Hand-over after the visit

The customer maintains remote pumping and radio sites and builds its own field equipment. Its crews carry tools and spares in from the road by hand. It wants a design for an electric, remotely driven, four-wheeled cargo carrier robot, and will build 40 a year. This is a premium product: uptime comes before price.

**Work**
- Carry 136 kg at up to 14.5 km/h.
- Run 8 hours on a charge. Their logged duty averages 550 W. Their chargers are 48 V.
- With full load, climb and park on a 25% slope, and turn on the spot.
- Take crates up to 900 x 900 mm and 600 mm high. Loading height at most 650 mm, ground clearance at least 170 mm.
- Give the driver a picture all round, with radio antennas above the cargo.

**Transport**
- At most 1400 mm long and 1350 mm wide. It travels empty under a shelf 900 mm high.
- At most 280 kg unladen, for their trailer ramp.

**Surroundings**
- Rough tracks, rain, mud, hosing down, air up to 45 °C. Some sites start at the top of a hill, with a full battery.

**Must fit**
- Their stock wheels: 20x10.00-8 tyres on 8 x 7 inch rims, four M12 x 1.5 studs on 101.6 mm, centre hole 70 mm.
- Cargo fixings: M8 on a 100 mm grid.
- A 20 mm hole for their tow pin.
- Payload supply 24 V, 10 A, and Ethernet.
- Their 120 degree network cameras.

**Safety and service**
- People beside it and the crew by radio must be able to stop it. A dead machine must be towable.
- Crews change the battery, fuses and a failed drive motor on site with hand tools.

The designer's answer:

## What the hill and the turn ask of a wheel

I expect about 250 kg unladen, so 386 kg laden, or 947 N a wheel.

- **Climb.** A 25% slope takes 386 x 9.81 x 0.243 = 920 N. Rolling on soft ground, at 6%, adds 220 N. On 250 mm wheels that is 1140 x 0.25 / 4 = 71 N m a wheel, for minutes.
- **Turn on the spot.** With a 720 mm wheelbase, a 946 mm track and a side friction of 0.7, scrubbing takes 947 x 0.7 x 360/473 x 0.25 = 126 N m. Rolling brings it to about 140 N m, for seconds.
- **Landing.** I take three times the static load: 2.84 kN on one wheel.
- **Speed.** 14.5 km/h is 154 rpm.

## Four wheels, driven and steered how?

| Choice | Taken | Rejected, and why |
|---|---|---|
| Steering | Left and right sides run at different speeds | Steered wheels: turning on the spot needs all four on pivots, with linkages in the mud |
| Drive | A geared motor in each hub | Two motors and chains in the hull: the width allows them, but they need tensioning, and one broken chain stops a side |
| Gearing | 6.43 to 1 | Direct drive: 71 N m is five times this motor's 14 N m, so about 170 mm of stack, where hull and wheel face stand 157 mm apart |
| Springing | Tyres only | Sprung arms: more joints and mass. The price of a rigid frame is that a wheel can lift on rough ground |
| Hull | Welded steel | Aluminium: lighter, but its welds soften just where the axles enter |

Skid steering costs torque and tyre wear. Four hub drives cost more than two motors, but a bad corner comes off as one unit.

## A motor and gearbox inside a stock rim

The rim leaves 197 mm in its barrel and 158 mm in its well. The shell is 178 and 148 mm there, so 9.6 and 5 mm stay free.

- **Motor:** a 48 V outer-rotor kit, 14 N m rated and 31 peak.
- **Gears:** sun 33, planets 45 on pinions of 21, ring 99; 45/33 x 99/21 = 6.43. Less 7% loss, the wheel gets 84 N m rated and 185 peak, against 71 and 140.
- **Teeth:** at peak each pinion pushes 185 / 0.0619 / 3 = 1.0 kN. Over 12.5 mm of full width at module 1.25 that bends a tooth with about 190 MPa, which suits case-hardened 16MnCr5. The sun floats, so the planets share the load.
- **Bearings:** the tyre's middle lies outboard of both. The outer one, a 6007, carries 2.84 x 132/120 = 3.1 kN, against a static rating of about 10 kN.
- **Brake:** 18 N m, spring-applied, gives 116 N m at the wheel. Parking asks 920 x 0.25 / 4 = 58.
- **Sealing:** a labyrinth and a lip seal face the mud. A partition keeps grease off the dry brake.

The axle is fixed, and its bore carries the leads. Its collar is drawn against a 10 mm S355 plate by four M8 screws, about 88 kN together. The landing load tilts it with 2.84 x 163 = 463 N m. The joint opens at about 88 kN x 13.6 mm = 1.2 kN m.

## A sealed hull with the battery at the bottom

The battery is the heaviest unit, 42 kg, so it lies low and in the middle. The hull's underside is at 195 mm and the deck's top at 582. Floor, 45 degree chins and end walls are one sheet; two sides close it. Ties and cross members spread each axle's moment.

The battery lifts out through a hatch in the deck. Buffers under its cover press it down by 4 mm. Sponge gaskets are squeezed from 4 to 2.5 mm, down to metal rings, so nobody can crush them.

Four bearers carry the deck, which reaches out over the wheels. Its skirt ends 27 mm above the tyres.

## Seeing over the crates, then passing under the shelf

A fixed mast can't pass under 900 mm. A telescopic one would drag its cables through sliding tubes. I fold the mast about two pivots in the rails. Two M8 screws a side lock it upright or flat.

The mast weighs about 10.5 kg and pulls with about 49 N m. Spring-loaded friction rings hold 27 N m a side, 54 together. That margin is thin. Stronger disc springs would bend the 4 mm rails, so gas springs must carry the mast: it mustn't drop on someone, even with wet rings.

Four cameras look forward, back and to both sides. Four times 120 degrees leaves 30 degrees of overlap at each corner.

## Downhill with a full battery

A full pack can't take braking energy, so a chopper feeds two resistors: 600 W steadily. In the sealed hull they would heat the battery's room. They sit under the deck between the wheels, on finned sinks with fans. I estimate 6.5 W/K a side: 300 / 6.5 = 46 K, so 91 °C in air of 45 °C. That burns hands: the sinks need perforated guards, and a cooling test with them. On a 25% slope, 600 W / 700 N limits descent to about 3 km/h until the pack accepts charge.

## Materials and processes at 40 a year

No sheet part earns a press tool. Sheet is cut and bent, and round parts are turned.

| Pieces | Material | Process and what it asks |
|---|---|---|
| Hull tub, sides, cross members, ties, ears, hitch | S235 | Laser, bend where needed, weld all but the hitch; 3 mm sheet has 4 mm bend radii |
| Axle plates | S355 | Laser, then milled for the axle's flats |
| Lid, covers, bearers, deck, hatches, rails, guards, trays | 5052-H32 | Laser, bend where needed; pressed or riveted nuts |
| Mast tubes; resistor sinks | 6063-T6 | Sawn profile, drilled |
| Hub shells | A356 | Sand cast, turned; a feeding pad on the nose is turned off |
| Hub covers, partitions, rotor hubs, stator carriers | 6061-T6 | Turned; hubs and carriers also milled |
| Axles, axle caps, sun couplings, ring gears | 42CrMo4 | Turned; axles and couplings also milled; ring gears broached |
| Suns, planets, pinions, pins | 16MnCr5 | Turned, hardened; gears hobbed |
| Planet carriers | C45 | Turned, milled, broached |
| Seal sleeves | 420 stainless | Turned, hardened, ground |
| Power panel; battery runners | Phenolic; acetal | Routed |
| Gaskets | Closed-cell sponge | Laser |

Bought: wheels, motor kits, brakes, bearings, seals, battery, drives, switchgear, computer, radios, cameras, antennas, fans and resistors.

## Current, signals and stopping

The pack feeds a 150 A fuse, isolator, contactor and busbars. Each drive is limited to 34 A, so four take 136 A. Battery cable is 25 mm², motor phases 4 mm². Mast leads run inside the posts, leave at the pivots and end at deck plugs under guards.

Two buttons on the crossbar and a radio stop open one safety relay. It drops the contactor and sets the brakes. For towing, a key releases the brakes from a small battery of their own.

## Building and mending it

Weld and coat the hull. Build the hub motors on their axles and fit them, then the drives and trays. Close the lid; add bearers, deck, resistors, rails and mast. Lower the battery in last, then fit the wheels.

For a battery change, clear the deck and undo 4 hatch and 10 cover screws; the pack needs two people or a hoist. Fuses and axle screws are reached through the service hatches.

## Check against the brief

| Target | Verdict |
|---|---|
| 136 kg | To be tested; the deck's free edge beside the battery hatch is near yield under a person on one foot; a rib must stiffen it |
| 14.5 km/h | To be tested: it takes 154 rpm at the wheel and 990 at the motor, which is just the motor's rated speed, and loaded tyres roll a little smaller |
| 25% slope | Met: 71 of 84 N m; parking 58 of 116 |
| Turn on the spot | Met for seconds: 140 of 185 N m, above the continuous rating |
| 8 hours | To be tested; 4800 Wh / 550 W = 8.7 h, to an empty pack |
| Crates | Met: 1014 x 1044 mm clear, 671 under the crossbar |
| Loading height | Met over the open rear, for crates up to 660 mm wide: 582 mm. Missed for wider ones, which must be lifted over the rails at 704; the rear guards must come down to 650 - 582 = 68 mm, which leaves more to the straps |
| Ground clearance | Met under the hull: 190 mm below the screw heads. Missed close to the tyres, where the hub motors hang down to 157; the rotor alone, 162 across, would leave 169. Would 157 do there? |
| Length, width | Met: 1268 mm with the mast folded; 1205 |
| 900 mm shelf | Met: 782 mm |
| 280 kg | Met by estimate at 250, to be weighed; I had aimed at 227 |
| Picture all round | Met in direction. Missed close behind: over a 600 mm crate the rear camera sees ground only from about 6 m; a fifth camera must go low at the rear |
| Antennas above the cargo | Met: they start 121 mm above a 600 mm crate |
| Downhill with a full battery | To be tested; held to about 3 km/h on a 25% slope |
| 45 °C, mud, hosing | To be tested, above all resistors, drives and seals |
| Stops | Partly missed: both buttons face forward; at the rear only the radio stop is in reach. Two more buttons must go on the rear corners |
| Towing | To be tested |
| Wheels, pin hole, sockets, cameras, 48 V charging | Met, but a steady 10 A for the payload is missed: its fuse is rated at just 10 A, and the hull is warm; 10 / 0.75 = 13 A takes a 15 A fuse, with socket and cable to match |
| Cargo fixings | Met on the 100 mm grid, but with only 20 threads, and none over the battery |
| Site service | Met for battery and fuses, but both lie under the cargo, which must come off first. Changing a motor is to be tested: a front one's brake lead runs unbroken past the battery to the rear tray, so it needs a plug beside the axle; all plugs on a motor's leads must pass the axle cap's 16 mm bore |
| Price | Not costed |

Other thin places: the safety board's switches get only 3.3 V on their gates, and lug nuts must not exceed 80 N m, or the stud heads overload the aluminium. A wheel could come loose, so the heads must be wider; how much has to be worked out. The laser-cut edges of hull, deck and rails stay square under the powder coat, which is thinner there. They can cut hands and must be rounded first.

None of these changes is in the model below yet. It can't be released without those that protect people: mast springs, stop buttons, rear camera, stud heads, deck rib, sink guards and rounded edges.

design.py (build123d, millimetres) builds the pieces and their assembly, and ends with product, the parts list, where each made piece names the folder of its shop programs. Its other words: bodies: what moves as one, the first standing still; joins: how the copies of a body hold; joints: a tree, each at 0 in the pose drawn; stops: copies that meet at the end of a range; couples: gears, screws, belts and cables; rolls: how it runs on the floor; cables: drawn only; order: each copy with the way it comes from, and how far; show: about six seconds of the product at work; along: threaded on before the wire is fixed; carries: the load of its use; yearly: how many are made in a year; spec: the ratings, loads, sizes and flows of such a product; drives: what moves each axis; tools: tool points with their payload. Part 1 of 5:

FILE: design.py
"""Four-wheeled skid-steer cargo carrier with geared hub motors and a folding camera mast. The front is -x, the left side -y."""

import math

from build123d import *


# ---------------------------------------------------------------- sizes

# Shop standards
CLEAR = {3: 3.4, 4: 4.5, 5: 5.5, 6: 6.6, 8: 9, 10: 11}
PITCH = {3: 0.5, 4: 0.7, 5: 0.8, 6: 1, 8: 1.25, 10: 1.5}
CLINCH_HOLE = {4: 5.4, 6: 8.7}
RIVET_NUT_D, RIVET_NUT_L, RIVET_NUT_THREAD = 11, 13, 10  # as set
BLIND_THREAD, SEAL_T, WASHER_T = 8, 1, 1.6
SHEET, SHEET_R = 3, 4
SIDES = ENDS = (-1, 1)

# Wheels: 20x10.00-8 tyre, 8 x 7 rim, four M12 x 1.5 studs on 101.6
AXLE_X, AXLE_Z = 360, 250
TYRE_R, TYRE_HALF, LUGS, LUG_HEIGHT = 250, 124, 20, 18
LUG_ROWS = [(-4, 22.5, 9, 225, 250), (22, 16, 9, 224, 249), (48, 10.5, 9, 220, 247), (74, 6, 9, 214, 243), (100, 2.5, 9, 203, 239), (126, 0, 9.5, 198, 233)]  # across, degrees ahead, half width, root and top radius
BEAD_R, FLANGE_R, WELL_R, BEAD_HALF, RIM_HALF, RIM_WALL = 101.6, 121, 79, 89, 100, 3
RIM_BORE, STUD_CIRCLE, STUD_SEAT = 70, 101.6, 13
RIM_COLLAR, NUT_DISH = (77, 4), (30, 24, 1.5)  # across and high; across its edge, across its floor and deep
TYRE_NUBS, NUB_D, NUB_H = [(133, 110.5, 12), (182, 123, 8)], 3, 4  # radius, across, count
VALVE_R, VALVE_ACROSS, VALVE_LEAN, VALVE_ANGLE = 88.8, 33, 25, 45
WHEEL_TURN = {-1: 95, 1: -4}

# Hull
HULL_X, HULL_Y, HULL_BOTTOM, HULL_TOP, CHIN, HULL_LIP = 566, 313, 195, 498, 86, 32
HULL_IN = HULL_Y - SHEET
EAR_T, EAR_REACH, EAR_KNEE, EAR_TOP = 6, 48, 448, 503
TUBE_D, TUBE_WALL, TUBE_L, TUBE_X, TUBE_Z = 28, 2, 960, 586, 478
RUNNER_SCREW_Z, HANGER_X, HANGER_Z = (241, 476), 467, 474
DRIVE_Y, SPREADER_Z = 195, 350
SPREADER_SCREWS = [(-98, 0), (98, 0), (0, 78)]
HITCH_T, HITCH_R, HITCH_HALF, HITCH_Z, HITCH_FOOT = 4, 5, 40, 198, 24
HITCH_BACK, HITCH_FRONT, HITCH_TIP, HITCH_KNEE, HITCH_PIN_D = 505, 597, 635, 232, 20
HITCH_SPAN, HITCH_BOLTS, HITCH_BOLT_Y = (48, 120), (59, 104), 59
CROSS_X, CROSS_TOP, CROSS_LIP = 280, 333, 35
TIE_X, TIE = 414, (125, 60, 14, 90)  # height at the sides and in the middle, tips, run of the slope
THIN, THIN_R = 2, 2  # cross members, battery tray and edge stays
AXLE_PLATE_T, AXLE_PLATE_TOP = 10, 322
AXLE_WAY = 76  # lets the axle's collar through to the bare axle plate; the gap round it is filled with sealant
BACKING, BACKING_THREAD, BACKING_SPAN = 20, 11, (14, 116)

# Lid, bearers and battery bay
GASKET_T, GASKET_SET, STOP_RING_D = 4, 2.5, 12  # sponge, squeezed down to the metal rings that the screws clamp through
GASKET_SINK, GASKET_HOLE = (GASKET_T - GASKET_SET) / 2, STOP_RING_D - 0.5
LID_Z = HULL_TOP + GASKET_SET
LID_TOP = LID_Z + SHEET
LIP_Y, LID_SCREW_X = 295, (-405, 405)
BAY_X, BAY_Y, BAY_LAP = 145, 272, 28
BAY_SIDE_SCREWS = [(x, s * LIP_Y) for x in (-100, 100) for s in SIDES]
BAY_END_SCREWS = [(e * 159, y) for e in ENDS for y in (-190, 0, 190)]
SERVICE_X, SERVICE_OPENING, SERVICE_LAP, SERVICE_GRIP = 400, (164, 400), 24, (60, 20)
SERVICE_SCREW_X, SERVICE_SCREW_Y = (SERVICE_OPENING[0] + SERVICE_LAP) / 2, (-212, -70, 70, 212)
BEARER_T, BEARER_R, BEARER_X, BEARER_HALF, BEARER_TIP = 4, 5, (240, 520), 505, 25
BEARER_SHELF, BEARER_FOOT, BEARER_BOLT, DRIVER_WAY = 65, 42, 25, 16
BEARER_WAY = 25
BEARER_BOLT_Y = (-LIP_Y, -200, 0, 200, LIP_Y)
DECK_SCREW_IN, DECK_SCREW_Y, HATCH_SCREW_IN, HATCH_SCREW_Y = 26, (-450, -350, -130, 130, 350, 450), 53, (-260, 260)
BATTERY, BATTERY_PLUG, BATTERY_TRAY_HALF, BATTERY_TRAY_H, MAT_T = (268, 522, 230), (80, 55, 26), 280, 40, 5
FLARE, FLARE_ANGLE = 32, 30  # the tray's lips catch a pack that comes down 16 aside
BATTERY_WINDOW, BATTERY_WINDOW_PITCH = (190, 130, 20), 165
BATTERY_Z = HULL_BOTTOM + SHEET + THIN + MAT_T
BATTERY_TOP = BATTERY_Z + BATTERY[2]
BATTERY_TRAY_SCREWS = [(x, y) for x in (-90, 90) for y in (-269, 269)]
RUNNER_W, RUNNER_T, RUNNER_Z, RUNNER_WAY_D, RUNNER_WAY_Z, RUNNER_THREAD = 30, 48, (222, 488), 25, (385, 430), 16
BUFFER_D, BUFFER_L, BUFFER_STUD = 40, 40, 15
HOLD_SPACER, HOLD_STUD, REST_SPACER, REST_STUD = 35, 12, 30, 14
HOLD_DOWNS = [(0, s * 150) for s in SIDES]

# Deck and rails
DECK_X, DECK_Y, DECK_TOP, SKIRT, CORNER, SKIRT_CLIP = 632, 593, 582, 55, 82, 11
DECK_UNDER = DECK_TOP - SHEET
STAY_REACH, STAY_RISE = 76, 44
HATCH_X, HATCH_END, HATCH_Y, HATCH_GAP, HATCH_R = 200, 507, 320, 1, 12
RIB, RIB_Y = (340, 70, 30), (-180, 0, 180)
PAYLOAD_NUTS = [(e * x, s * 400) for e in ENDS for x in (100, 300, 400) for s in SIDES]  # 100 mm grid
HATCH_NUTS = [(x, s * 200) for x in (300, 400) for s in SIDES]  # on the same grid
LOOP_X, LOOP_PITCH = 606, 44
RAIL_T, RAIL_R, RAIL_GAP = 4, 8, 17
RAIL_HIGH, RAIL_MID, RAIL_LOW = 176, 122, 57
RAIL_STEPS = (-436, -382, -226, -160)
SLOT_X, SLOT_Z, SLOT_L, SLOT_H = 326, 63, 160, 60
RAIL_TABS, TAB_L, TAB_HOLE, NOTCH = [(-500, -400), (-248, 248), (400, 500)], 30, 19, 7
RAIL_NOTCHES, RAIL_SCREWS = (-452, 0, 452), (-452, -200, 0, 200, 452)
GUARD_END, GUARD_CLIP, GUARD_TAB, GUARD_SCREWS = 333, 38, (345, 497), (373, 475)
LASH_HOLE = (58, 148, 9)  # along the front corner, above the deck, across
REST_X, REST_Y = -225, 542
SHIELD_X, SHIELD_Y, SHIELD_H, SHIELD_FOOT, SHIELD_TAB = (-585, -462), (328, 527), 146, 34, 50  # the guards over the mast's cables
SHIELD_SCREW_OUT, SHIELD_SCREW_Y = 22, (365, 495)

# Mast
MAST_X, PIVOT_Z, LOCK_R = -490, 704, 36
MAST_W, MAST_D, MAST_WALL, MAST_R = 100, 50, 3, 7
DISC, DISC_T, LINER_T, LINER_BORE, BUSH_D = (76, 94, 25), 6, 2, 54, 12
DISC_SPRING, SPRINGS, SPRING_FREE, SPRING_SET = (8.2, 16, 0.9), 3, 0.35, 0.15  # DIN 2093 A16, nested: 2.4 kN as set
POST_OUT = DECK_Y - RAIL_T - LINER_T - DISC_T
POST_Y = POST_OUT - MAST_D / 2
POST_FOOT, POST_TOP, HEAD_L, HEAD_LEAN = 657, 1153, 94, 10
BAR_Z, BAR_HALF = 1278, 488
BAR_TOP = BAR_Z + MAST_D / 2
GUSSET_T, GUSSET_FOOT, GUSSET_TIP, GUSSET_HEEL = 5, 1044, 335, 1244
POST_SCREW_Z, SPARE_SCREW_Z, HEAD_SCREW, BAR_SCREW_Y = (1058, 1133), 868, (521, 1230), (372, 472)
GUSSET_WINDOWS = [[(514, 1210), (424, 1210), (474, 1160)], [(522, 1190), (486, 1148), (528, 1102)]]
HOOD_L, HOOD_H, HOOD_TILT, HOOD_HOLES, HOOD_DROP = 86, 66, 24, (26, 62), 51
HOOD_Y, HOOD_Z = 519, 1289
CAMERA, CAMERA_SET, CAMERA_SCREWS = (50, 58, 54), 8, (34, 48)
FOOT_Y, FOOT_W, FOOT_PIVOT, FOOT_SCREW, FOOT_WAY = 60, 44, 54, 28, 14
ANTENNA_Y, ANTENNA_H, ANTENNA_D, PUCK_Y, MOUNT_D = 205, 527, 21, 300, 16  # type N mounts
POST_WAY, NUT_WAY, SCREW_WAY = 25, 34, 14
STOP_Y, STOP_NECK, STOP_SCREW, STOP_FLANGE_T = 275, 34, 30, 3

# Hub motor, along its axle from the hull's outer face
MODULE, SUN_TEETH, PLANET_TEETH, PINION_TEETH, RING_TEETH, BACKLASH = 1.25, 33, 45, 21, 99, 0.1  # stepped planets on a fixed carrier, 6.43 to 1
PLANET_ORBIT, PLANET_ANGLES, TIMING_HOLE = MODULE * (SUN_TEETH + PLANET_TEETH) / 2, (0, 120, 240), (19, 4)
SPIGOT_D, SPIGOT_FLATS, SPIGOT_R, AXLE_START, AXLE_END, AXLE_BORE = 48, 42, 3.5, -12.5, 181, 16
COLLAR_D, COLLAR_U, LAND_D, SHAFT_D, AXLE_SEAL, AXLE_GLAND = 72, (-SHEET, 8), 45, 30, (53, 3), (53, 61, 2.3)
AXLE_CAP_D, AXLE_CAP_T, AXLE_CIRCLE, AXLE_ANGLES, AXLE_THREAD = 64, 14, 32, range(45, 360, 90), 18
LIP_U, COVER_U, MOUTH_U, COVER_BACK, INNER_BEARING_U, STATOR_U, WEB_U, BRAKE_U = 4, 10, 14, 20, 22, 34, 48, 54
DRUM_U, DRUM_END, STACK_L, DRUM_IN, DRUM_D, STATOR_SEAT, STATOR_HUB, HUB_FACE_D = 25, 72, 34, 96, 110, 38, 54, 46
LEAD_U, LEAD_WAY, BRAKE_LEAD_D = 41.5, 14, 10
ROTOR_HUB_U, ROTOR_BEARING_U, ROTOR_CLIP_U, ROTOR_WEB_U, ROTOR_FACE_U, ROTOR_BOSS, BRAKE_HEX = 58, (60, 73), 80, 82, 88, 53, 48
BRAKE_L, BRAKE_DISCS, BRAKE_DISC_T = 27, (15, 20), 3
STATOR_D, MAGNETS, MAGNET_D, YOKE_IN, ROTOR_D = 144, 40, 145, 151, 162
FLANGE_U, COUPLING_END, SHIM, SUN_FLOAT, SUN_SHANK, SUN_SOCKET = 92, 101, (30.1, 42, 1), 0.3, (38, 35, 4), (38.3, 35.25, 3.5)  # across, over the flats, corners
PARTITION_D, PARTITION_U, GEAR_ROOM_D = 168, (91, 95, 98, 100), 160  # its rim, both faces of its web, its hub
PIN_U, GEAR_U, PLANET_W, PINION_W, PINION_SEAT, RING_U, RING_D = 99, 102, 10, 15, 22, 113, 138
CARRIER_U, ARMS_U, ARMS_T, AXLE_HEX, OUTER_BEARING_U, STUD_U, WHEEL_U = 114, 129, 10, 22, 141, 145, 157
SHELL_D, BARREL_D, MOUTH_D, NOSE_D, CAP_D, CAP_U, STUD_HEAD_WAY = 186, 178, 170, 148, 54, 168, 20
INNER_BEARING, OUTER_BEARING, ROTOR_BEARING, NEEDLE_BEARING = (40, 62, 12), (35, 62, 14), (SHAFT_D, 42, 7), (12, 16, 10)  # 6908, 6007, 6806, HK1210
MAIN_SEAT, ROTOR_SEAT, NEEDLE_SEAT = (bearing[1] - 0.015 for bearing in (OUTER_BEARING, ROTOR_BEARING, NEEDLE_BEARING))  # N7, as the outer rings turn
INNER_JOURNAL, OUTER_JOURNAL, SHAFT_JOURNAL = (bearing[0] - 0.015 for bearing in (INNER_BEARING, OUTER_BEARING, ROTOR_BEARING))  # g6, as the inner rings stand still
PIN_JOURNAL, PIN_SHANK, PINION_FIT = NEEDLE_BEARING[0] - 0.03, NEEDLE_BEARING[0] + 0.03, PINION_SEAT + 0.025
LIP_SEAL, GEAR_SEAL = (50, 65, 8), (45, 52, 4)
END_FLOAT = 0.2  # keeps the hub nut and the screws of cover and coupling from preloading the bearings
KEY, KEY_SINK, KEYWAY_L = (10, 8, 20), 5, 25  # DIN 6885
COVER_CIRCLE, YOKE_CIRCLE, SUN_CIRCLE, BRAKE_CIRCLE, DRUM_CIRCLE, VENT_CIRCLE, VENT_D = 178, 156.5, 60, 82, 103, 110, 24
COVER_ANGLES, YOKE_ANGLES, SUN_ANGLES, BRAKE_ANGLES = range(0, 360, 45), range(0, 360, 60), range(0, 360, 45), (30, 150, 270)
HALL_MID, HALL_SPAN, HALL_R, HALL_SCREW, HALL_PLUG_R, ENCODER_MID, ENCODER_SCREW, BRAKE_LEAD_R = 130, 32, (41.5, 79), 24, 44.6, 220, 10, 37
PCB, HALL_PLUGS = 1.6, {"drive": -14, "thermistor": 4, "encoder": 19}  # degrees from the Hall board's middle
HALL_RELIEF_W, HALL_RELIEF_DEEP = 37, 1  # keeps the drum off the Hall board's tracks, so that the board stands only at its two screws
NUT_U, PINION_U, GEAR_END, SHIM_U = OUTER_BEARING_U + OUTER_BEARING[2], GEAR_U + PLANET_W, GEAR_U + PLANET_W + PINION_W, CARRIER_U - SHIM[2]
WASHER_U = NUT_U + 2 * END_FLOAT  # the hub nut clamps the planet carrier alone; the main bearing floats between its shoulder and the washer
SUN_U, NEEDLE_U = (COUPLING_END + SUN_FLOAT, SHIM_U - SUN_FLOAT), (GEAR_U + 0.5, GEAR_END - NEEDLE_BEARING[2] - 1)
SEAL_U, GEAR_SEAL_U, PIN_COLLAR_U = COVER_U + 0.5, PARTITION_U[3] - GEAR_SEAL[2], GEAR_END + END_FLOAT
SUN_TIP, PLANET_TIP, PINION_TIP, RING_TIP = MODULE * (SUN_TEETH + 2), MODULE * (PLANET_TEETH + 2), MODULE * (PINION_TEETH + 2), MODULE * (RING_TEETH - 1.6)

# Turned outlines: (diameter, height, chamfer), the outside and then the inside, both rising
AXLE = (  # the shaft guides both rotor bearings before the magnets reach the stack
    [(SPIGOT_D - 0.05, AXLE_START, 1), (SPIGOT_D - 0.05, COLLAR_U[0]), (COLLAR_D, COLLAR_U[0], 0.5), (COLLAR_D, COLLAR_U[1], 0.5), (LAND_D + 0.08, COLLAR_U[1]), (LAND_D + 0.08, INNER_BEARING_U, 0.5),
     (INNER_JOURNAL, INNER_BEARING_U), (INNER_JOURNAL, STATOR_U - 0.5, 0.5), (STATOR_SEAT + 0.03, STATOR_U - 0.5), (STATOR_SEAT + 0.03, ROTOR_BEARING_U[0] - 0.5, 0.8), (33.5, ROTOR_BEARING_U[0] - 0.5),
     (33.5, ROTOR_BEARING_U[0]), (SHAFT_JOURNAL, ROTOR_BEARING_U[0]), (SHAFT_JOURNAL, CARRIER_U, 0.4), (25.5, CARRIER_U), (25.5, NUT_U - 1, 2), (16, NUT_U - 1), (16, AXLE_END, 1.5)],
    [(AXLE_BORE, AXLE_START, 1), (AXLE_BORE, WEB_U + 2), (0, WEB_U + 2), (0, AXLE_END)])
AXLE_GROOVES = [(36, BRAKE_U, 1.85), (28.6, ROTOR_CLIP_U, 1.6)]  # DIN 471: diameter, start, width
AXLE_CAP = ([(AXLE_CAP_D, 0, 0.5), (AXLE_CAP_D, AXLE_CAP_T, 1)], [(AXLE_BORE, 0, 1), (AXLE_BORE, AXLE_CAP_T, 1)])
SLEEVE = ([(LIP_SEAL[0], COLLAR_U[1], 0.3), (LIP_SEAL[0], COVER_BACK, 1.2)], [(LAND_D, COLLAR_U[1], 0.6), (LAND_D, COVER_BACK, 0.3)])
COVER = (  # its lip and the axle's collar form a labyrinth, packed with grease, ahead of the seal
    [(80, LIP_U, 0.8), (80, COVER_U), (SHELL_D, COVER_U, 0.8), (SHELL_D, MOUTH_U), (MOUTH_D - 0.06, MOUTH_U), (MOUTH_D - 0.06, COVER_BACK, 0.6), (74, COVER_BACK), (74, STATOR_U, 0.8)],
    [(COLLAR_D + 1, LIP_U, 0.5), (COLLAR_D + 1, COVER_U), (LIP_SEAL[1], COVER_U, 0.5), (LIP_SEAL[1], SEAL_U + LIP_SEAL[2]), (56, SEAL_U + LIP_SEAL[2]), (56, INNER_BEARING_U),
     (MAIN_SEAT, INNER_BEARING_U), (MAIN_SEAT, STATOR_U, 0.8)])
COVER_GROOVES = [(167, 15.5, 2.8)]
SHELL = (
    [(SHELL_D, MOUTH_U, 0.5), (SHELL_D, 28), (BARREL_D, 32), (BARREL_D, 119), (NOSE_D, 135), (NOSE_D, WHEEL_U, 2), (RIM_BORE - 0.2, WHEEL_U), (RIM_BORE - 0.2, CAP_U, 1)],
    [(MOUTH_D, MOUTH_U, 0.8), (MOUTH_D, PARTITION_U[0] - 2), (PARTITION_D, PARTITION_U[0]), (PARTITION_D, PARTITION_U[2]), (GEAR_ROOM_D, PARTITION_U[2]), (GEAR_ROOM_D, RING_U),
     (RING_D, RING_U, 0.8), (RING_D, GEAR_END), (132, GEAR_END), (132, OUTER_BEARING_U), (MAIN_SEAT, OUTER_BEARING_U, 0.8), (MAIN_SEAT, NUT_U + END_FLOAT), (CAP_D, NUT_U + END_FLOAT), (CAP_D, CAP_U, 0.5)])
STATOR_CARRIER = (
    [(DRUM_D + 0.1, DRUM_U, 0.6), (DRUM_D + 0.1, STATOR_U + STACK_L), (116, STATOR_U + STACK_L), (116, DRUM_END, 0.5)],
    [(DRUM_IN, DRUM_U, 0.5), (DRUM_IN, STATOR_U), (STATOR_SEAT, STATOR_U, 0.5), (STATOR_SEAT, BRAKE_U, 0.3), (DRUM_IN, BRAKE_U), (DRUM_IN, DRUM_END, 0.8)])
ROTOR_HUB = (  # its cone centres the brake's discs, and turning it finds their hexagons; the brake is released meanwhile
    [(BRAKE_HEX - 2, ROTOR_HUB_U), (ROTOR_BOSS, ROTOR_HUB_U + 6), (ROTOR_BOSS, ROTOR_WEB_U), (YOKE_IN - 0.04, ROTOR_WEB_U, 0.5), (YOKE_IN - 0.04, ROTOR_WEB_U + 2), (ROTOR_D, ROTOR_WEB_U + 2),
     (ROTOR_D, ROTOR_FACE_U, 0.3)],
    [(39.5, ROTOR_HUB_U, 0.3), (39.5, ROTOR_BEARING_U[0]), (ROTOR_SEAT, ROTOR_BEARING_U[0]), (ROTOR_SEAT, ROTOR_FACE_U, 0.5)])
COUPLING = (
    [(ROTOR_SEAT - 0.05, ROTOR_CLIP_U + END_FLOAT, 0.3), (ROTOR_SEAT - 0.05, ROTOR_FACE_U), (70, ROTOR_FACE_U, 0.5), (70, FLANGE_U, 0.5), (GEAR_SEAL[0], FLANGE_U, 1), (GEAR_SEAL[0], COUPLING_END, 1)],
    [(39.5, ROTOR_CLIP_U + END_FLOAT), (39.5, ROTOR_FACE_U), (SUN_SHANK[1] - 1, ROTOR_FACE_U), (SUN_SHANK[1] - 1, COUPLING_END)])
SUN = (
    [(SUN_SHANK[0], ROTOR_FACE_U, 2), (SUN_SHANK[0], SUN_U[0]), (SUN_TIP, SUN_U[0], 0.3), (SUN_TIP, SUN_U[1], 0.5)],
    [(SHAFT_D + 0.4, ROTOR_FACE_U, 0.5), (SHAFT_D + 0.4, SUN_U[1], 0.3)])
PARTITION = (
    [(PARTITION_D + 0.08, PARTITION_U[0], 0.3), (PARTITION_D + 0.08, PARTITION_U[2], 0.8), (60, PARTITION_U[2]), (60, PARTITION_U[3], 0.5)],
    [(GEAR_ROOM_D, PARTITION_U[0], 0.5), (GEAR_ROOM_D, PARTITION_U[1]), (48, PARTITION_U[1]), (48, GEAR_SEAL_U), (GEAR_SEAL[1], GEAR_SEAL_U), (GEAR_SEAL[1], PARTITION_U[3], 0.4)])
PLANET = ([(PLANET_TIP, GEAR_U, 0.5), (PLANET_TIP, PINION_U, 0.5)], [(PINION_SEAT, GEAR_U, 0.5), (PINION_SEAT, PINION_U, 0.5)])
PINION = (
    [(PINION_FIT, GEAR_U, 0.6), (PINION_FIT, PINION_U), (PINION_TIP, PINION_U, 0.3), (PINION_TIP, GEAR_END, 0.8)],
    [(NEEDLE_SEAT, GEAR_U, 0.5), (NEEDLE_SEAT, GEAR_END, 0.5)])
PINION_GROOVES = [(PINION_SEAT - 0.6, PINION_U - 1, 1)]  # the grinding wheel's run-out
RING = (  # the outside has a straight knurl, which holds when the hot shell has outgrown the fit
    [(RING_D + 0.1, RING_U, 0.3), (RING_D + 0.1, GEAR_END, 1)],
    [(RING_TIP, RING_U, 0.8), (RING_TIP, GEAR_END, 0.5)])
PLANET_CARRIER = (  # its rim centres the sun's shim until the axle is in
    [(46, SHIM_U + 0.4, 0.5), (46, ARMS_U), (119, ARMS_U, 1), (119, ARMS_U + ARMS_T, 1), (42, ARMS_U + ARMS_T), (42, OUTER_BEARING_U, 0.3), (OUTER_JOURNAL, OUTER_BEARING_U), (OUTER_JOURNAL, WASHER_U, 0.8)],
    [(SHIM[1] + 0.4, SHIM_U + 0.4), (SHIM[1] + 0.4, CARRIER_U), (AXLE_HEX, CARRIER_U), (AXLE_HEX, WASHER_U)])
PLANET_PIN = (
    [(PIN_JOURNAL, PIN_U, 0.3), (PIN_JOURNAL, PIN_COLLAR_U), (20, PIN_COLLAR_U), (20, ARMS_U), (PIN_SHANK, ARMS_U), (PIN_SHANK, ARMS_U + ARMS_T, 0.6)],
    [(0, PIN_U), (0, ARMS_U + ARMS_T)])
PIN_GROOVES = [(11.5, GEAR_U - 2.1, 1.1), (11.5, PIN_COLLAR_U - 1, 1), (11.5, ARMS_U, 1)]  # DIN 471, and the grinding wheel's run-outs
SPACER = ([(33.5, 0, 0.3), (33.5, 6, 0.3)], [(SHAFT_D + 0.2, 0, 0.3), (SHAFT_D + 0.2, 6, 0.3)])
BUSH_L = DISC_T + LINER_T + RAIL_T - 0.5  # short of the washer, so that the springs clamp the rail
BUSH = ([(BUSH_D - 0.2, 0, 0.3), (BUSH_D - 0.2, BUSH_L, 0.3)], [(8.2, 0, 0.3), (8.2, BUSH_L, 0.3)])

# Equipment
SPREADER_T, SPREADER, DRIVE, DRIVE_UP = 8, (222, 130, 30), (150, 90, 45), 12
DRIVE_SCREWS = [(x, DRIVE_UP + y) for x in (-68, 68) for y in (-35, 35)]
DRIVE_STUDS, DRIVE_PLUGS = (-50, -25, 0, 25, 50), (-40, 0, 40)
TRAY_X, TRAY_Y, TRAY_NOTCH, PANEL_T = (165, 495), 265, (110, 200), 8
TRAY_SCREW_X, TRAY_SCREW_Y, HANGER_W, HANGER_FOOT = 260, 248, 40, 76
PANEL_TOP, TRAY_TOP = CROSS_TOP + PANEL_T, CROSS_TOP + SHEET
EAR, EAR_UP = 8, 3
ON_PANEL = {  # x, y, width, length, height; every fuse lies under the service opening
    "Main fuse": (-345, -120, 34, 90, 28), "Precharge relay": (-345, -18, 36, 44, 26), "Branch fuses": (-345, 105, 50, 130, 28),
    "Charge fuse": (-403, -120, 26, 50, 24), "Contactor": (-403, 0, 56, 56, 62), "Tow battery": (-403, 120, 56, 100, 50),
    "Auxiliary fuses": (-452, -80, 28, 60, 30), "Payload fuse": (-452, 70, 26, 50, 24),
    "Logic converter": (-232, -175, 70, 70, 30), "Payload converter": (-232, -65, 70, 70, 30), "Brake converter": (-232, 40, 70, 56, 26), "Chopper": (-232, 140, 50, 64, 30),
    "Shunt": (-180, 80, 26, 90, 18)}
ON_TRAY = {"Router": (210, 80, 80, 110, 40), "Radio": (210, -90, 70, 120, 32), "Buffer battery": (292, 80, 60, 110, 50), "Stop receiver": (292, -110, 56, 80, 30), "Safety relay": (450, -85, 24, 100, 70)}
STUD_H, MAIN_STUDS, SMALL_STUDS, CONTACTOR_STUDS, BRANCH_STUDS = 12, (-30, 30), (-15, 15), (-14, 14), (-54, -30, -10, 10, 30, 50)
BUSBAR, BUSBAR_X, BUSBAR_Y, BUSBAR_FIX, BUSBAR_WAYS = (20, 200, 8), -290, 110, 90, range(-72, 73, 18)
PLUS_WAYS = {"contactor": 0, "precharge": 2, "branch fuses": 4}  # one lug to a screw
MINUS_WAYS = {name: k for k, name in enumerate(["shunt", "Payload converter", "Logic converter", "Brake converter", "front left", "rear left", "Chopper", "rear right", "front right"])}
COMPUTER, MOUNT, MOUNT_AT = (400, 100, 130, 160, 60), (15, 15), [(x, y) for x in (-50, 50) for y in (-88, 88)]
BOARD, BOARD_AT, STANDOFF_H = (90, 130), (380, -95), 12
BOARD_HOLES = [(x, y) for x in (-39, 39) for y in (-59, 0, 59)]
BOARD_PLUGS = {"rear left brake": (33, -44), "rear right brake": (33, -18), "front left brake": (33, 18), "front right brake": (33, 44), "contactor": (2, 56), "precharge": (-14, 56),
               "supply": (-33, 44), "relay supply": (-33, 14), "relay contacts": (-33, -18), "computer": (-14, -57), "drives": (10, -57)}
ISOLATOR_Z, TOW_Y, SOCKET_Y, SOCKET_Z, BREATHER = 415, -62, (-52, 0, 52), 350, (60, 440)
ISOLATOR_NECK, SOCKET_NECK, BREATHER_NECK = 32, 22, 12
LID_PLUG, DECK_PLUG = (-385, 262), (-560, 354)  # the deck's plugs stand ahead of the cargo and clear of the tyres
ELBOW_H, ELBOW_L, DECK_PLUG_H, NECK_L = 31, 36, 40, 18

# Brake resistors, outside the hull: one on a fan-cooled sink under each side of the deck, behind the skirt
RESISTOR, RESISTOR_SCREW, RESISTOR_EAR, RESISTOR_PLUG = (60, 300, 30), 162, 2, (-205, 230)
FAN, FAN_L, FAN_PITCH, FAN_THREAD, FAN_GUARD_T = 60, 25, 50, 10, 1.6  # standard 60 mm fan, four M4 on 50
THERMOSTAT, THERMOSTAT_DROP, THERMOSTAT_LUG = (16, 8, 5), 16, 1
SINK_L, SINK_BASE, SINK_WALL, SINK_CORNER = 2 * RESISTOR_SCREW + 20, 12, 3, 10
SINK_WAYS, SINK_PITCH, SINK_FIN = 7, 8, 1.6
SINK_Y, SINK_GAP, SINK_SCREW, SINK_THREAD = 440, 5, 150, 14  # between the payload nuts and the edge stay; the gap keeps the heat off the deck
SINK_Z, FAN_OUT = DECK_UNDER - SINK_GAP - FAN / 2, SINK_BASE - SINK_WALL + FAN / 2


# ---------------------------------------------------------------- features that many pieces share


def polar(d, degrees):
    return d / 2 * math.cos(math.radians(degrees)), d / 2 * math.sin(math.radians(degrees))


def circle_of(d, angles):
    return [polar(d, a) for a in angles]


def setback(angle, t=SHEET, r=SHEET_R):
    """From the outer corner of a bend back to where its radius starts."""
    return (r + t) * math.tan(math.radians(angle) / 2)


def bend(panel, at, heading, spans, angle, t=SHEET, r=SHEET_R):
    """Adds a bend to the sheet that stands on panel, along the line through at, and gives the plane of the flange that follows on its left. A positive angle folds up."""
    root = Plane(panel.from_local_coords(at), x_dir=panel.x_dir.rotate(Axis((0, 0, 0), panel.z_dir), heading), z_dir=panel.z_dir)
    axis = Axis(root.from_local_coords((0, 0, t + r if angle > 0 else -r)), root.x_dir * math.copysign(1, angle))
    for a, b in spans:
        edge = Face(Wire.make_polygon([root.from_local_coords(p) for p in ((a, 0, 0), (b, 0, 0), (b, 0, t), (a, 0, t))]))
        revolve(edge, axis, abs(angle))
    turn = Axis((0, 0, 0), axis.direction)
    return Plane(axis.position + (root.origin - axis.position).rotate(turn, abs(angle)), x_dir=root.x_dir, z_dir=root.z_dir.rotate(turn, abs(angle)))


def outline(corners, mode=Mode.ADD):
    """A polygon in the open sketch; a third number rounds that corner."""
    face = Face(Wire.make_polygon([c[:2] for c in corners]))
    for c in corners:
        if len(c) > 2 and c[2]:
            face = face.fillet_2d(c[2], [face.vertices().sort_by_distance(c[:2])[0]])
    add(face if face.normal_at().Z > 0 else -face, mode=mode)


def tab(a, b, length, r=0):
    outline([(a, 0), (b, 0), (b, length, r), (a, length, r)])


def holes(points, d):
    with Locations(*points):
        Circle(d / 2, mode=Mode.SUBTRACT)


def rounds(points, d, z0, z1, mode=Mode.ADD, plane=Plane.XY):
    """Cylinders from z0 to z1 above plane."""
    with Locations(*[plane.location * Pos(*p, (z0 + z1) / 2) for p in points]):
        Cylinder(d / 2, abs(z1 - z0), mode=mode)


def drilled(points, d, z0, z1, plane=Plane.XY):
    rounds(points, d, z0, z1, Mode.SUBTRACT, plane)


def tapped(points, size, z, depth, plane=Plane.XY):
    """Blind threads from the face at z, drilled three pitches further."""
    drilled(points, size, z, z + depth, plane)
    drilled(points, size - PITCH[size], z, z + depth + math.copysign(3 * PITCH[size], depth), plane)


def blocks(points, w, l, z0, z1, mode=Mode.ADD):
    with Locations(*[(*p, (z0 + z1) / 2) for p in points]):
        Box(w, l, abs(z1 - z0), mode=mode)


def hexagon(flats, z):
    with BuildSketch(Plane.XY.offset(z)) as sketch:
        RegularPolygon(flats / 2, 6, major_radius=False)
    return sketch.sketch


def double_d(d, flats, r):
    """A circle with two flats and rounded corners."""
    with BuildSketch() as sketch:
        Circle(d / 2)
        Rectangle(flats, d + 2, mode=Mode.INTERSECT)
        fillet(sketch.vertices(), r)
    return sketch.sketch


def half_section(outside, inside):
    """The closed outline (radius, height) of a turned piece, with its chamfers."""
    corners, points = outside + inside[::-1], []
    for k, (d, z, *chamfer_size) in enumerate(corners):
        here = Vector(d / 2, z)
        beside = [Vector(n[0] / 2, n[1]) for n in (corners[k - 1], corners[(k + 1) % len(corners)])]
        points += [here + (n - here).normalized() * chamfer_size[0] for n in beside] if chamfer_size else [here]
    return [(p.X, p.Y) for p in points]


def section(points):
    with BuildSketch(Plane.XZ) as sketch:
        outline(points)
    return sketch.sketch


def turned(profile, grooves=()):
    revolve(section(half_section(*profile)), Axis.Z)
    for d, z, w in grooves:
        revolve(section([(d / 2, z), (d / 2 + 3, z), (d / 2 + 3, z + w), (d / 2, z + w)]), Axis.Z, mode=Mode.SUBTRACT)


def flank(teeth, inner, outer, thick):
    """(radius, degrees from the tooth's middle) up one involute flank of 20 degrees."""
    pitch = MODULE * teeth / 2
    base = pitch * math.cos(math.radians(20))
    involute = lambda r: math.tan(a := math.acos(min(base / r, 1))) - a
    low = max(inner, base)
    return [(r, math.degrees(thick / 2 / pitch + involute(pitch) - involute(r))) for r in [inner] * (inner < base) + [low, (low + outer) / 2, outer]]


def toothed(teeth, dedendum, addendum, thick, z):
    """The outline of a spur wheel with a tooth on +x."""
    rise = flank(teeth, MODULE * (teeth / 2 - dedendum), MODULE * (teeth / 2 + addendum), thick)
    edges = []
    for k in range(teeth):
        up, down, after = ([polar(2 * r, 360 * n / teeth + way * a) for r, a in rise] for n, way in ((k, -1), (k, 1), (k + 1, -1)))
        for side in (up, down):
            edges += [Edge.make_three_point_arc(*side[-3:])] + [Edge.make_line(*side[:2])] * (len(side) > 3)
        edges += [Edge.make_line(up[-1], down[-1]), Edge.make_line(down[0], after[0])]
    with BuildSketch(Plane.XY.offset(z)) as sketch:
        add(Face(Wire(edges)))
    return sketch.sketch


O = [(0, 0)]
TOOTH = MODULE * math.pi / 2
B90, B45 = setback(90), setback(45)

# ---------------------------------------------------------------- hull

FLOOR_HALF = HULL_X - CHIN
WALL_FOOT = HULL_BOTTOM + CHIN
LIP_LAND = 1  # the lips meet in stepped corners, which are welded shut
END_BEND_HALF, END_LIP_HALF, SIDE_LIP_HALF = HULL_Y - B90 - LIP_LAND - 0.3, HULL_Y - HULL_LIP - 0.3, HULL_X - B90 - LIP_LAND - 0.3
OUTER_BOLT_X = BEARER_X[1] + BEARER_BOLT
BEARER_BOLTS = [(e * (x + BEARER_BOLT), y) for e in ENDS for x in BEARER_X for y in BEARER_BOLT_Y]
LID_SCREWS = [(x, s * LIP_Y) for x in LID_SCREW_X for s in SIDES]
RIM_SCREWS = [(x, y) for x, y in BEARER_BOLTS + LID_SCREWS + BAY_SIDE_SCREWS if abs(y) == LIP_Y or abs(x) == OUTER_BOLT_X]
BEARER_LID_SCREWS = [p for p in BEARER_BOLTS if p not in RIM_SCREWS]
SERVICE_HOLES = [(e * SERVICE_SCREW_X, y) for e in ENDS for y in SERVICE_SCREW_Y]
SERVICE_SCREWS = [(e * SERVICE_X + x, y) for e in ENDS for x, y in SERVICE_HOLES]
LID_NUTS = BEARER_LID_SCREWS + BAY_END_SCREWS + SERVICE_SCREWS
SIDE_SCREWS = [(0, z) for z in RUNNER_SCREW_Z] + [(e * HANGER_X, HANGER_Z) for e in ENDS]
RESISTOR_PLUGS = [(RESISTOR_PLUG[0], s * RESISTOR_PLUG[1]) for s in SIDES]


def make_hull_tub():
    """Floor, chins and end walls in one sheet; the origin is under the floor's middle."""
    chin, wall, up = CHIN * math.sqrt(2) - 2 * B45, HULL_TOP - WALL_FOOT - B45 - B90, WALL_FOOT + B45
    across = [(-HULL_IN, HULL_IN)]
    with BuildPart() as tub:
        with BuildSketch():
            Rectangle(2 * (FLOOR_HALF - B45), 2 * HULL_IN)
            holes(BATTERY_TRAY_SCREWS, CLEAR[6])
        extrude(amount=SHEET)
        for end in ENDS:
            panel = bend(Plane.XY, (end * (FLOOR_HALF - B45), 0), -90 * end, across, 45)
            with BuildSketch(panel):
                tab(-HULL_IN, HULL_IN, chin)
                if end > 0:
                    holes([(s * HITCH_BOLT_Y, along - B45) for s in SIDES for along in HITCH_BOLTS], CLEAR[8])
            extrude(amount=SHEET)
            panel = bend(panel, (0, chin), 0, across, 45)
            with BuildSketch(panel):
                tab(-HULL_IN, HULL_IN, wall)
                holes([(s * DRIVE_Y + y, SPREADER_Z + z - up) for s in SIDES for y, z in SPREADER_SCREWS], CLEAR[8])
                if end < 0:  # isolator, sockets, tow switch and breather
                    holes([(0, ISOLATOR_Z - up)], ISOLATOR_NECK + 0.5)
                    holes([(y, SOCKET_Z - up) for y in SOCKET_Y] + [(-TOW_Y, ISOLATOR_Z - up)], SOCKET_NECK + 0.5)
                    holes([(-BREATHER[0], BREATHER[1] - up)], BREATHER_NECK + 0.5)
            extrude(amount=SHEET)
            panel = bend(panel, (0, wall), 0, [(-END_BEND_HALF, END_BEND_HALF)], 90)
            with BuildSketch(panel):
                tab(-END_BEND_HALF, END_BEND_HALF, LIP_LAND)
                tab(-END_LIP_HALF, END_LIP_HALF, HULL_LIP - B90)
                holes([(y, HULL_X - OUTER_BOLT_X - B90) for y in BEARER_BOLT_Y[1:-1]], CLINCH_HOLE[6])
            extrude(amount=SHEET)
    return tub.part


def make_hull_side():
    """x along the hull, y up from its bottom, z inward."""
    top = HULL_TOP - HULL_BOTTOM - B90
    axles = [(e * AXLE_X, AXLE_Z - HULL_BOTTOM) for e in ENDS]
    with BuildPart() as side:
        with BuildSketch():
            outline([(-FLOOR_HALF, 0, B90), (FLOOR_HALF, 0, B90), (HULL_X, CHIN), (HULL_X, top), (-HULL_X, top), (-HULL_X, CHIN)])
            holes([(x, z - HULL_BOTTOM) for x, z in SIDE_SCREWS], CLEAR[6])
            holes(axles, AXLE_WAY)
        extrude(amount=SHEET)
        panel = bend(Plane.XY, (0, top), 0, [(-HULL_X, HULL_X)], 90)
        with BuildSketch(panel):
            tab(-HULL_X, HULL_X, LIP_LAND)
            tab(-SIDE_LIP_HALF, SIDE_LIP_HALF, HULL_LIP - B90)
            holes([(x, HULL_Y - LIP_Y - B90) for x, y in RIM_SCREWS if y == LIP_Y], CLINCH_HOLE[6])
        extrude(amount=SHEET)
    return side.part


def make_cross_member():
    """A channel between the sides; x across the hull, y up from the floor."""
    high, back = CROSS_TOP - HULL_BOTTOM - SHEET, THIN + THIN_R
    with BuildPart() as member:
        with BuildSketch():
            with Locations((0, high / 2)):
                Rectangle(2 * HULL_IN, high - 2 * back)
                with GridLocations(140, 0, 4, 1):
                    SlotOverall(110, 76, mode=Mode.SUBTRACT)
        extrude(amount=THIN)
        for y, heading in ((back, 180), (high - back, 0)):
            panel = bend(Plane.XY, (0, y), heading, [(-HULL_IN, HULL_IN)], 90, THIN, THIN_R)
            with BuildSketch(panel):
                tab(-HULL_IN, HULL_IN, CROSS_LIP - back)
                if heading == 0:
                    holes([(s * TRAY_SCREW_Y, CROSS_X - TRAY_SCREW_X - back) for s in SIDES], CLINCH_HOLE[6])
            extrude(amount=THIN)
    return member.part


def make_axle_tie():
    """Joins two axle plates along the floor, and shares their moment with the cross member; x across the hull, y up from the floor."""
    high, low, tip, run = TIE
    half = [(HULL_IN - 8, 0, 0), (HULL_IN, 8, 0), (HULL_IN, high, 0), (HULL_IN - AXLE_PLATE_T - tip, high, 6), (HULL_IN - run, low, 40)]
    with BuildPart() as tie:
        with BuildSketch():
            outline(half + [(-x, y, r) for x, y, r in half[::-1]])
        extrude(amount=SHEET / 2, both=True)
    return tie.part


def make_ear():
    """x out from the end wall, y up from the chin."""
    top = EAR_TOP - WALL_FOOT
    with BuildPart() as ear:
        with BuildSketch():
            outline([(0, B45), (3, B45), (EAR_REACH, EAR_KNEE - WALL_FOOT, 30), (EAR_REACH, top, 18), (0, top)])
            holes([(TUBE_X - HULL_X, TUBE_Z - WALL_FOOT)], TUBE_D + 0.4)
        extrude(amount=EAR_T / 2, both=True)
    return ear.part


def make_carry_tube():
    with BuildPart() as tube:
        with BuildSketch():
            Circle(TUBE_D / 2)
            Circle(TUBE_D / 2 - TUBE_WALL, mode=Mode.SUBTRACT)
        extrude(amount=TUBE_L / 2, both=True)
    return tube.part

def make_hitch():
    """A channel under the rear chin; the origin is under its floor, at the hull's middle."""
    back = setback(90, HITCH_T, HITCH_R)
    half, low = HITCH_HALF - back, HITCH_Z + back
    on_chin = lambda along: (FLOOR_HALF + (along + back) / math.sqrt(2), HULL_BOTTOM + (along - back) / math.sqrt(2) - low)
    first, last = map(on_chin, HITCH_SPAN)
    with BuildPart() as hitch:
        with BuildSketch():
            outline([(HITCH_BACK, -half), (HITCH_FRONT + 6, -half), (HITCH_TIP, -12, 8), (HITCH_TIP, 12, 8), (HITCH_FRONT + 6, half), (HITCH_BACK, half)])
            holes([(HITCH_TIP - 26, 0)], HITCH_PIN_D)
        extrude(amount=HITCH_T)
        for s in SIDES:
            cheek = bend(Plane.XY, (0, s * half), 90 - 90 * s, [sorted((s * HITCH_BACK, s * HITCH_FRONT))], 90, HITCH_T, HITCH_R)
            with BuildSketch(cheek):
                outline([(s * x, y) for x, y in [(HITCH_BACK, 0), (HITCH_FRONT, 0), (HITCH_FRONT, HITCH_KNEE - low), last, first, (first[0] + 3, first[1] - 3), (HITCH_BACK + 8, 2), (HITCH_BACK, 2)]])
            extrude(amount=HITCH_T)
            span = sorted((0, s * (HITCH_SPAN[1] - HITCH_SPAN[0])))
            foot = bend(cheek, (s * first[0], first[1]), 45 * s, [span], -90, HITCH_T, HITCH_R)
            with BuildSketch(foot):
                tab(*span, HITCH_FOOT + 4, 5)
                holes([(s * (along - HITCH_SPAN[0]), HITCH_BOLT_Y - HITCH_HALF - HITCH_R) for along in HITCH_BOLTS], CLEAR[8])
            extrude(amount=HITCH_T)
    return hitch.part


def make_hitch_backing():
    """Bridges the chin from bend to bend, and is welded all round, so that its blind threads let no water in; x up the chin."""
    first, last = BACKING_SPAN
    with BuildPart() as bar:
        blocks([((first + last) / 2, 0)], last - first, BACKING, 0, BACKING)
        tapped([(along, 0) for along in HITCH_BOLTS], 8, 0, BACKING_THREAD)
    return bar.part


def make_axle_plate():
    """Welded all round between floor, cross member and tie; the origin is on the axle, x toward the tie."""
    near, far = CROSS_X - AXLE_X, TIE_X - SHEET / 2 - AXLE_X
    low, high = HULL_BOTTOM + SHEET - AXLE_Z, AXLE_PLATE_TOP - AXLE_Z
    with BuildPart() as plate:
        with BuildSketch():
            outline([(near, low, 6), (far, low, 6), (far, high, 6), (near, high, 6)])
        extrude(amount=AXLE_PLATE_T / 2, both=True)
        extrude(double_d(SPIGOT_D, SPIGOT_FLATS, SPIGOT_R), amount=AXLE_PLATE_T, both=True, mode=Mode.SUBTRACT)
    return plate.part


def make_hull_gasket():
    with BuildPart() as gasket:
        with BuildSketch():
            RectangleRounded(2 * HULL_X - 2, 2 * HULL_Y - 2, 5)
            RectangleRounded(2 * (HULL_X - HULL_LIP), 2 * (HULL_Y - HULL_LIP), 5, mode=Mode.SUBTRACT)
            holes(RIM_SCREWS, GASKET_HOLE)
        extrude(amount=GASKET_T)
    return gasket.part


def make_lid():
    with BuildPart() as lid:
        with BuildSketch():
            RectangleRounded(2 * HULL_X - 2, 2 * HULL_Y, 5)
            RectangleRounded(2 * BAY_X, 2 * BAY_Y, 10, mode=Mode.SUBTRACT)
            with GridLocations(2 * SERVICE_X, 0, 2, 1):
                RectangleRounded(*SERVICE_OPENING, 10, mode=Mode.SUBTRACT)
            holes(RIM_SCREWS, 7)
            holes(LID_NUTS, CLINCH_HOLE[6])
            holes([(LID_PLUG[0], s * LID_PLUG[1]) for s in SIDES] + RESISTOR_PLUGS, SOCKET_NECK + 0.5)
        extrude(amount=SHEET)
    return lid.part


def make_bay_gasket():
    with BuildPart() as gasket:
        with BuildSketch():
            RectangleRounded(2 * (BAY_X + BAY_LAP), 2 * HULL_IN, 10)
            RectangleRounded(2 * BAY_X, 2 * BAY_Y, 10, mode=Mode.SUBTRACT)
            holes(BAY_SIDE_SCREWS + BAY_END_SCREWS, GASKET_HOLE)
        extrude(amount=GASKET_T)
    return gasket.part


def make_bay_cover():
    with BuildPart() as cover:
        with BuildSketch():
            RectangleRounded(2 * (BAY_X + BAY_LAP), 2 * HULL_IN, 10)
            holes(BAY_SIDE_SCREWS + BAY_END_SCREWS, 7)
            holes(HOLD_DOWNS, CLEAR[8])
        extrude(amount=SHEET)
    return cover.part


def make_service_gasket():
    with BuildPart() as gasket:
        with BuildSketch():
            RectangleRounded(*[size + 2 * SERVICE_LAP for size in SERVICE_OPENING], 10)
            RectangleRounded(*SERVICE_OPENING, 10, mode=Mode.SUBTRACT)
            holes(SERVICE_HOLES, GASKET_HOLE)
        extrude(amount=GASKET_T)
    return gasket.part


def make_service_cover():
    """Opens the way to the fuses, the computer, the plugs of board and drives and, through the shelf's notches, the axles' screws; it lifts out between the bearers."""
    wide, long = (size + 2 * SERVICE_LAP for size in SERVICE_OPENING)
    span = -SERVICE_GRIP[0] / 2, SERVICE_GRIP[0] / 2
    with BuildPart() as cover:
        with BuildSketch():
            RectangleRounded(wide, long, 10)
            Rectangle(SERVICE_GRIP[0], long + 2 * SHEET)
            holes(SERVICE_HOLES, 7)
        extrude(amount=SHEET)
        for s in SIDES:
            grip = bend(Plane.XY, (0, s * (long / 2 + SHEET)), 90 - 90 * s, [span], 90)
            with BuildSketch(grip):
                tab(*span, SERVICE_GRIP[1], 6)
            extrude(amount=SHEET)
    return cover.part


def make_battery_tray():
    t, r = THIN, THIN_R
    half, long = BATTERY[0] / 2 + 1 - r, BATTERY_TRAY_HALF
    with BuildPart() as tray:
        with BuildSketch():
            Rectangle(2 * half, 2 * long)
            with GridLocations(0, BATTERY_WINDOW_PITCH, 1, 3):
                RectangleRounded(*BATTERY_WINDOW, mode=Mode.SUBTRACT)
            holes(BATTERY_TRAY_SCREWS, CLINCH_HOLE[6])
        extrude(amount=t)
        for end in ENDS:
            lip = bend(Plane.XY, (end * half, 0), -90 * end, [(-long, long)], 90, t, r)
            with BuildSketch(lip):
                tab(-long, long, BATTERY_TRAY_H - t - r)
            extrude(amount=t)
            flare = bend(lip, (0, BATTERY_TRAY_H - t - r), 0, [(-long, long)], -FLARE_ANGLE, t, r)
            with BuildSketch(flare):
                tab(-long, long, FLARE, 10)
            extrude(amount=t)
    return tray.part


def make_battery_mat():
    with BuildPart() as mat:
        with BuildSketch():
            RectangleRounded(BATTERY[0] - 8, BATTERY[1], 8)
            with GridLocations(0, BATTERY_WINDOW_PITCH, 1, 3):
                RectangleRounded(*BATTERY_WINDOW, mode=Mode.SUBTRACT)
        extrude(amount=MAT_T)
    return mat.part


def make_runner():
    """Guides the battery down and carries the cables past it; x in from the hull's side, y above the ground."""
    low, high = RUNNER_Z
    with BuildPart() as runner:
        with BuildSketch():
            outline([(0, low), (RUNNER_T, low, 5), (RUNNER_T, high - 40, 20), (RUNNER_T - 20, high, 5), (0, high)])
            holes([(RUNNER_T / 2, z) for z in RUNNER_WAY_Z], RUNNER_WAY_D)
        extrude(amount=RUNNER_W / 2, both=True)
        tapped([(z, 0) for z in RUNNER_SCREW_Z], 6, 0, RUNNER_THREAD, Plane.YZ)
    return runner.part


# ---------------------------------------------------------------- deck and rails

SIDE_HALF, END_HALF = DECK_X - CORNER, DECK_Y - CORNER
RAIL_BACK = setback(90, RAIL_T, RAIL_R)
TAB_IN = RAIL_BACK + TAB_HOLE
RAIL_BOLTS = [(x, s * (DECK_Y - TAB_IN)) for s in SIDES for x in RAIL_SCREWS] + [(e * (DECK_X - TAB_IN), s * y) for e in ENDS for s in SIDES for y in GUARD_SCREWS]
DECK_SCREWS = [(e * (x - DECK_SCREW_IN), y) for e in ENDS for x in BEARER_X for y in DECK_SCREW_Y]
HATCH_SCREWS = [(e * (x - HATCH_SCREW_IN), y) for e in ENDS for x in BEARER_X for y in HATCH_SCREW_Y]
LOOP_SCREWS = [(e * LOOP_X, s * LOOP_PITCH / 2) for e in ENDS for s in SIDES]
RESTS = [(REST_X, s * REST_Y) for s in SIDES]
SHIELD_SPOTS = [(SHIELD_X[1] + SHIELD_SCREW_OUT, y) for y in SHIELD_SCREW_Y] + [(SHIELD_X[0] + SHIELD_TAB / 2, SHIELD_Y[0] - SHIELD_SCREW_OUT)]
SHIELD_SCREWS = [(x, s * y) for s in SIDES for x, y in SHIELD_SPOTS]
SINK_SCREWS = [(e * SINK_SCREW, s * (SINK_Y + SINK_BASE / 2)) for s in SIDES for e in ENDS]
DECK_NUTS = RAIL_BOLTS + PAYLOAD_NUTS + RESTS + SHIELD_SCREWS
STAY_W = math.hypot(STAY_REACH, STAY_RISE)


def make_bearer():
    """A Z section with tapered ends; x across the deck, y up from the lid, z toward the hull's middle."""
    t, r = BEARER_T, BEARER_R
    back = t + r
    top = DECK_UNDER - LID_TOP - back
    with BuildPart() as bearer:
        with BuildSketch():
            outline([(-HULL_Y, back), (HULL_Y, back), (HULL_Y, back + 3), (BEARER_HALF, top - BEARER_TIP + back), (BEARER_HALF, top),
                     (-BEARER_HALF, top), (-BEARER_HALF, top - BEARER_TIP + back), (-HULL_Y, back + 3)])
            with Locations((0, (back + top) / 2)), GridLocations(130, 0, 4, 1):
                SlotOverall(90, 28, mode=Mode.SUBTRACT)
            holes([(s * LID_PLUG[1], ELBOW_H) for s in SIDES], BEARER_WAY)
        extrude(amount=t)
        shelf = bend(Plane.XY, (0, top), 0, [(-BEARER_HALF, BEARER_HALF)], 90, t, r)
        with BuildSketch(shelf):
            tab(-BEARER_HALF, BEARER_HALF, BEARER_SHELF - back, 5)
            holes([(y, DECK_SCREW_IN - back) for y in DECK_SCREW_Y] + [(y, HATCH_SCREW_IN - back) for y in HATCH_SCREW_Y], CLINCH_HOLE[6])
            holes([(y, BEARER_X[1] - SERVICE_X - SERVICE_SCREW_X - back) for y in SERVICE_SCREW_Y], DRIVER_WAY)
        extrude(amount=t)
        foot = bend(Plane.XY, (0, back), 180, [(-HULL_Y, HULL_Y)], -90, t, r)
        with BuildSketch(foot):
            tab(-HULL_Y, HULL_Y, BEARER_FOOT - r, 5)
            holes([(y, BEARER_BOLT - r) for y in BEARER_BOLT_Y], 7)
        extrude(amount=t)
    return bearer.part
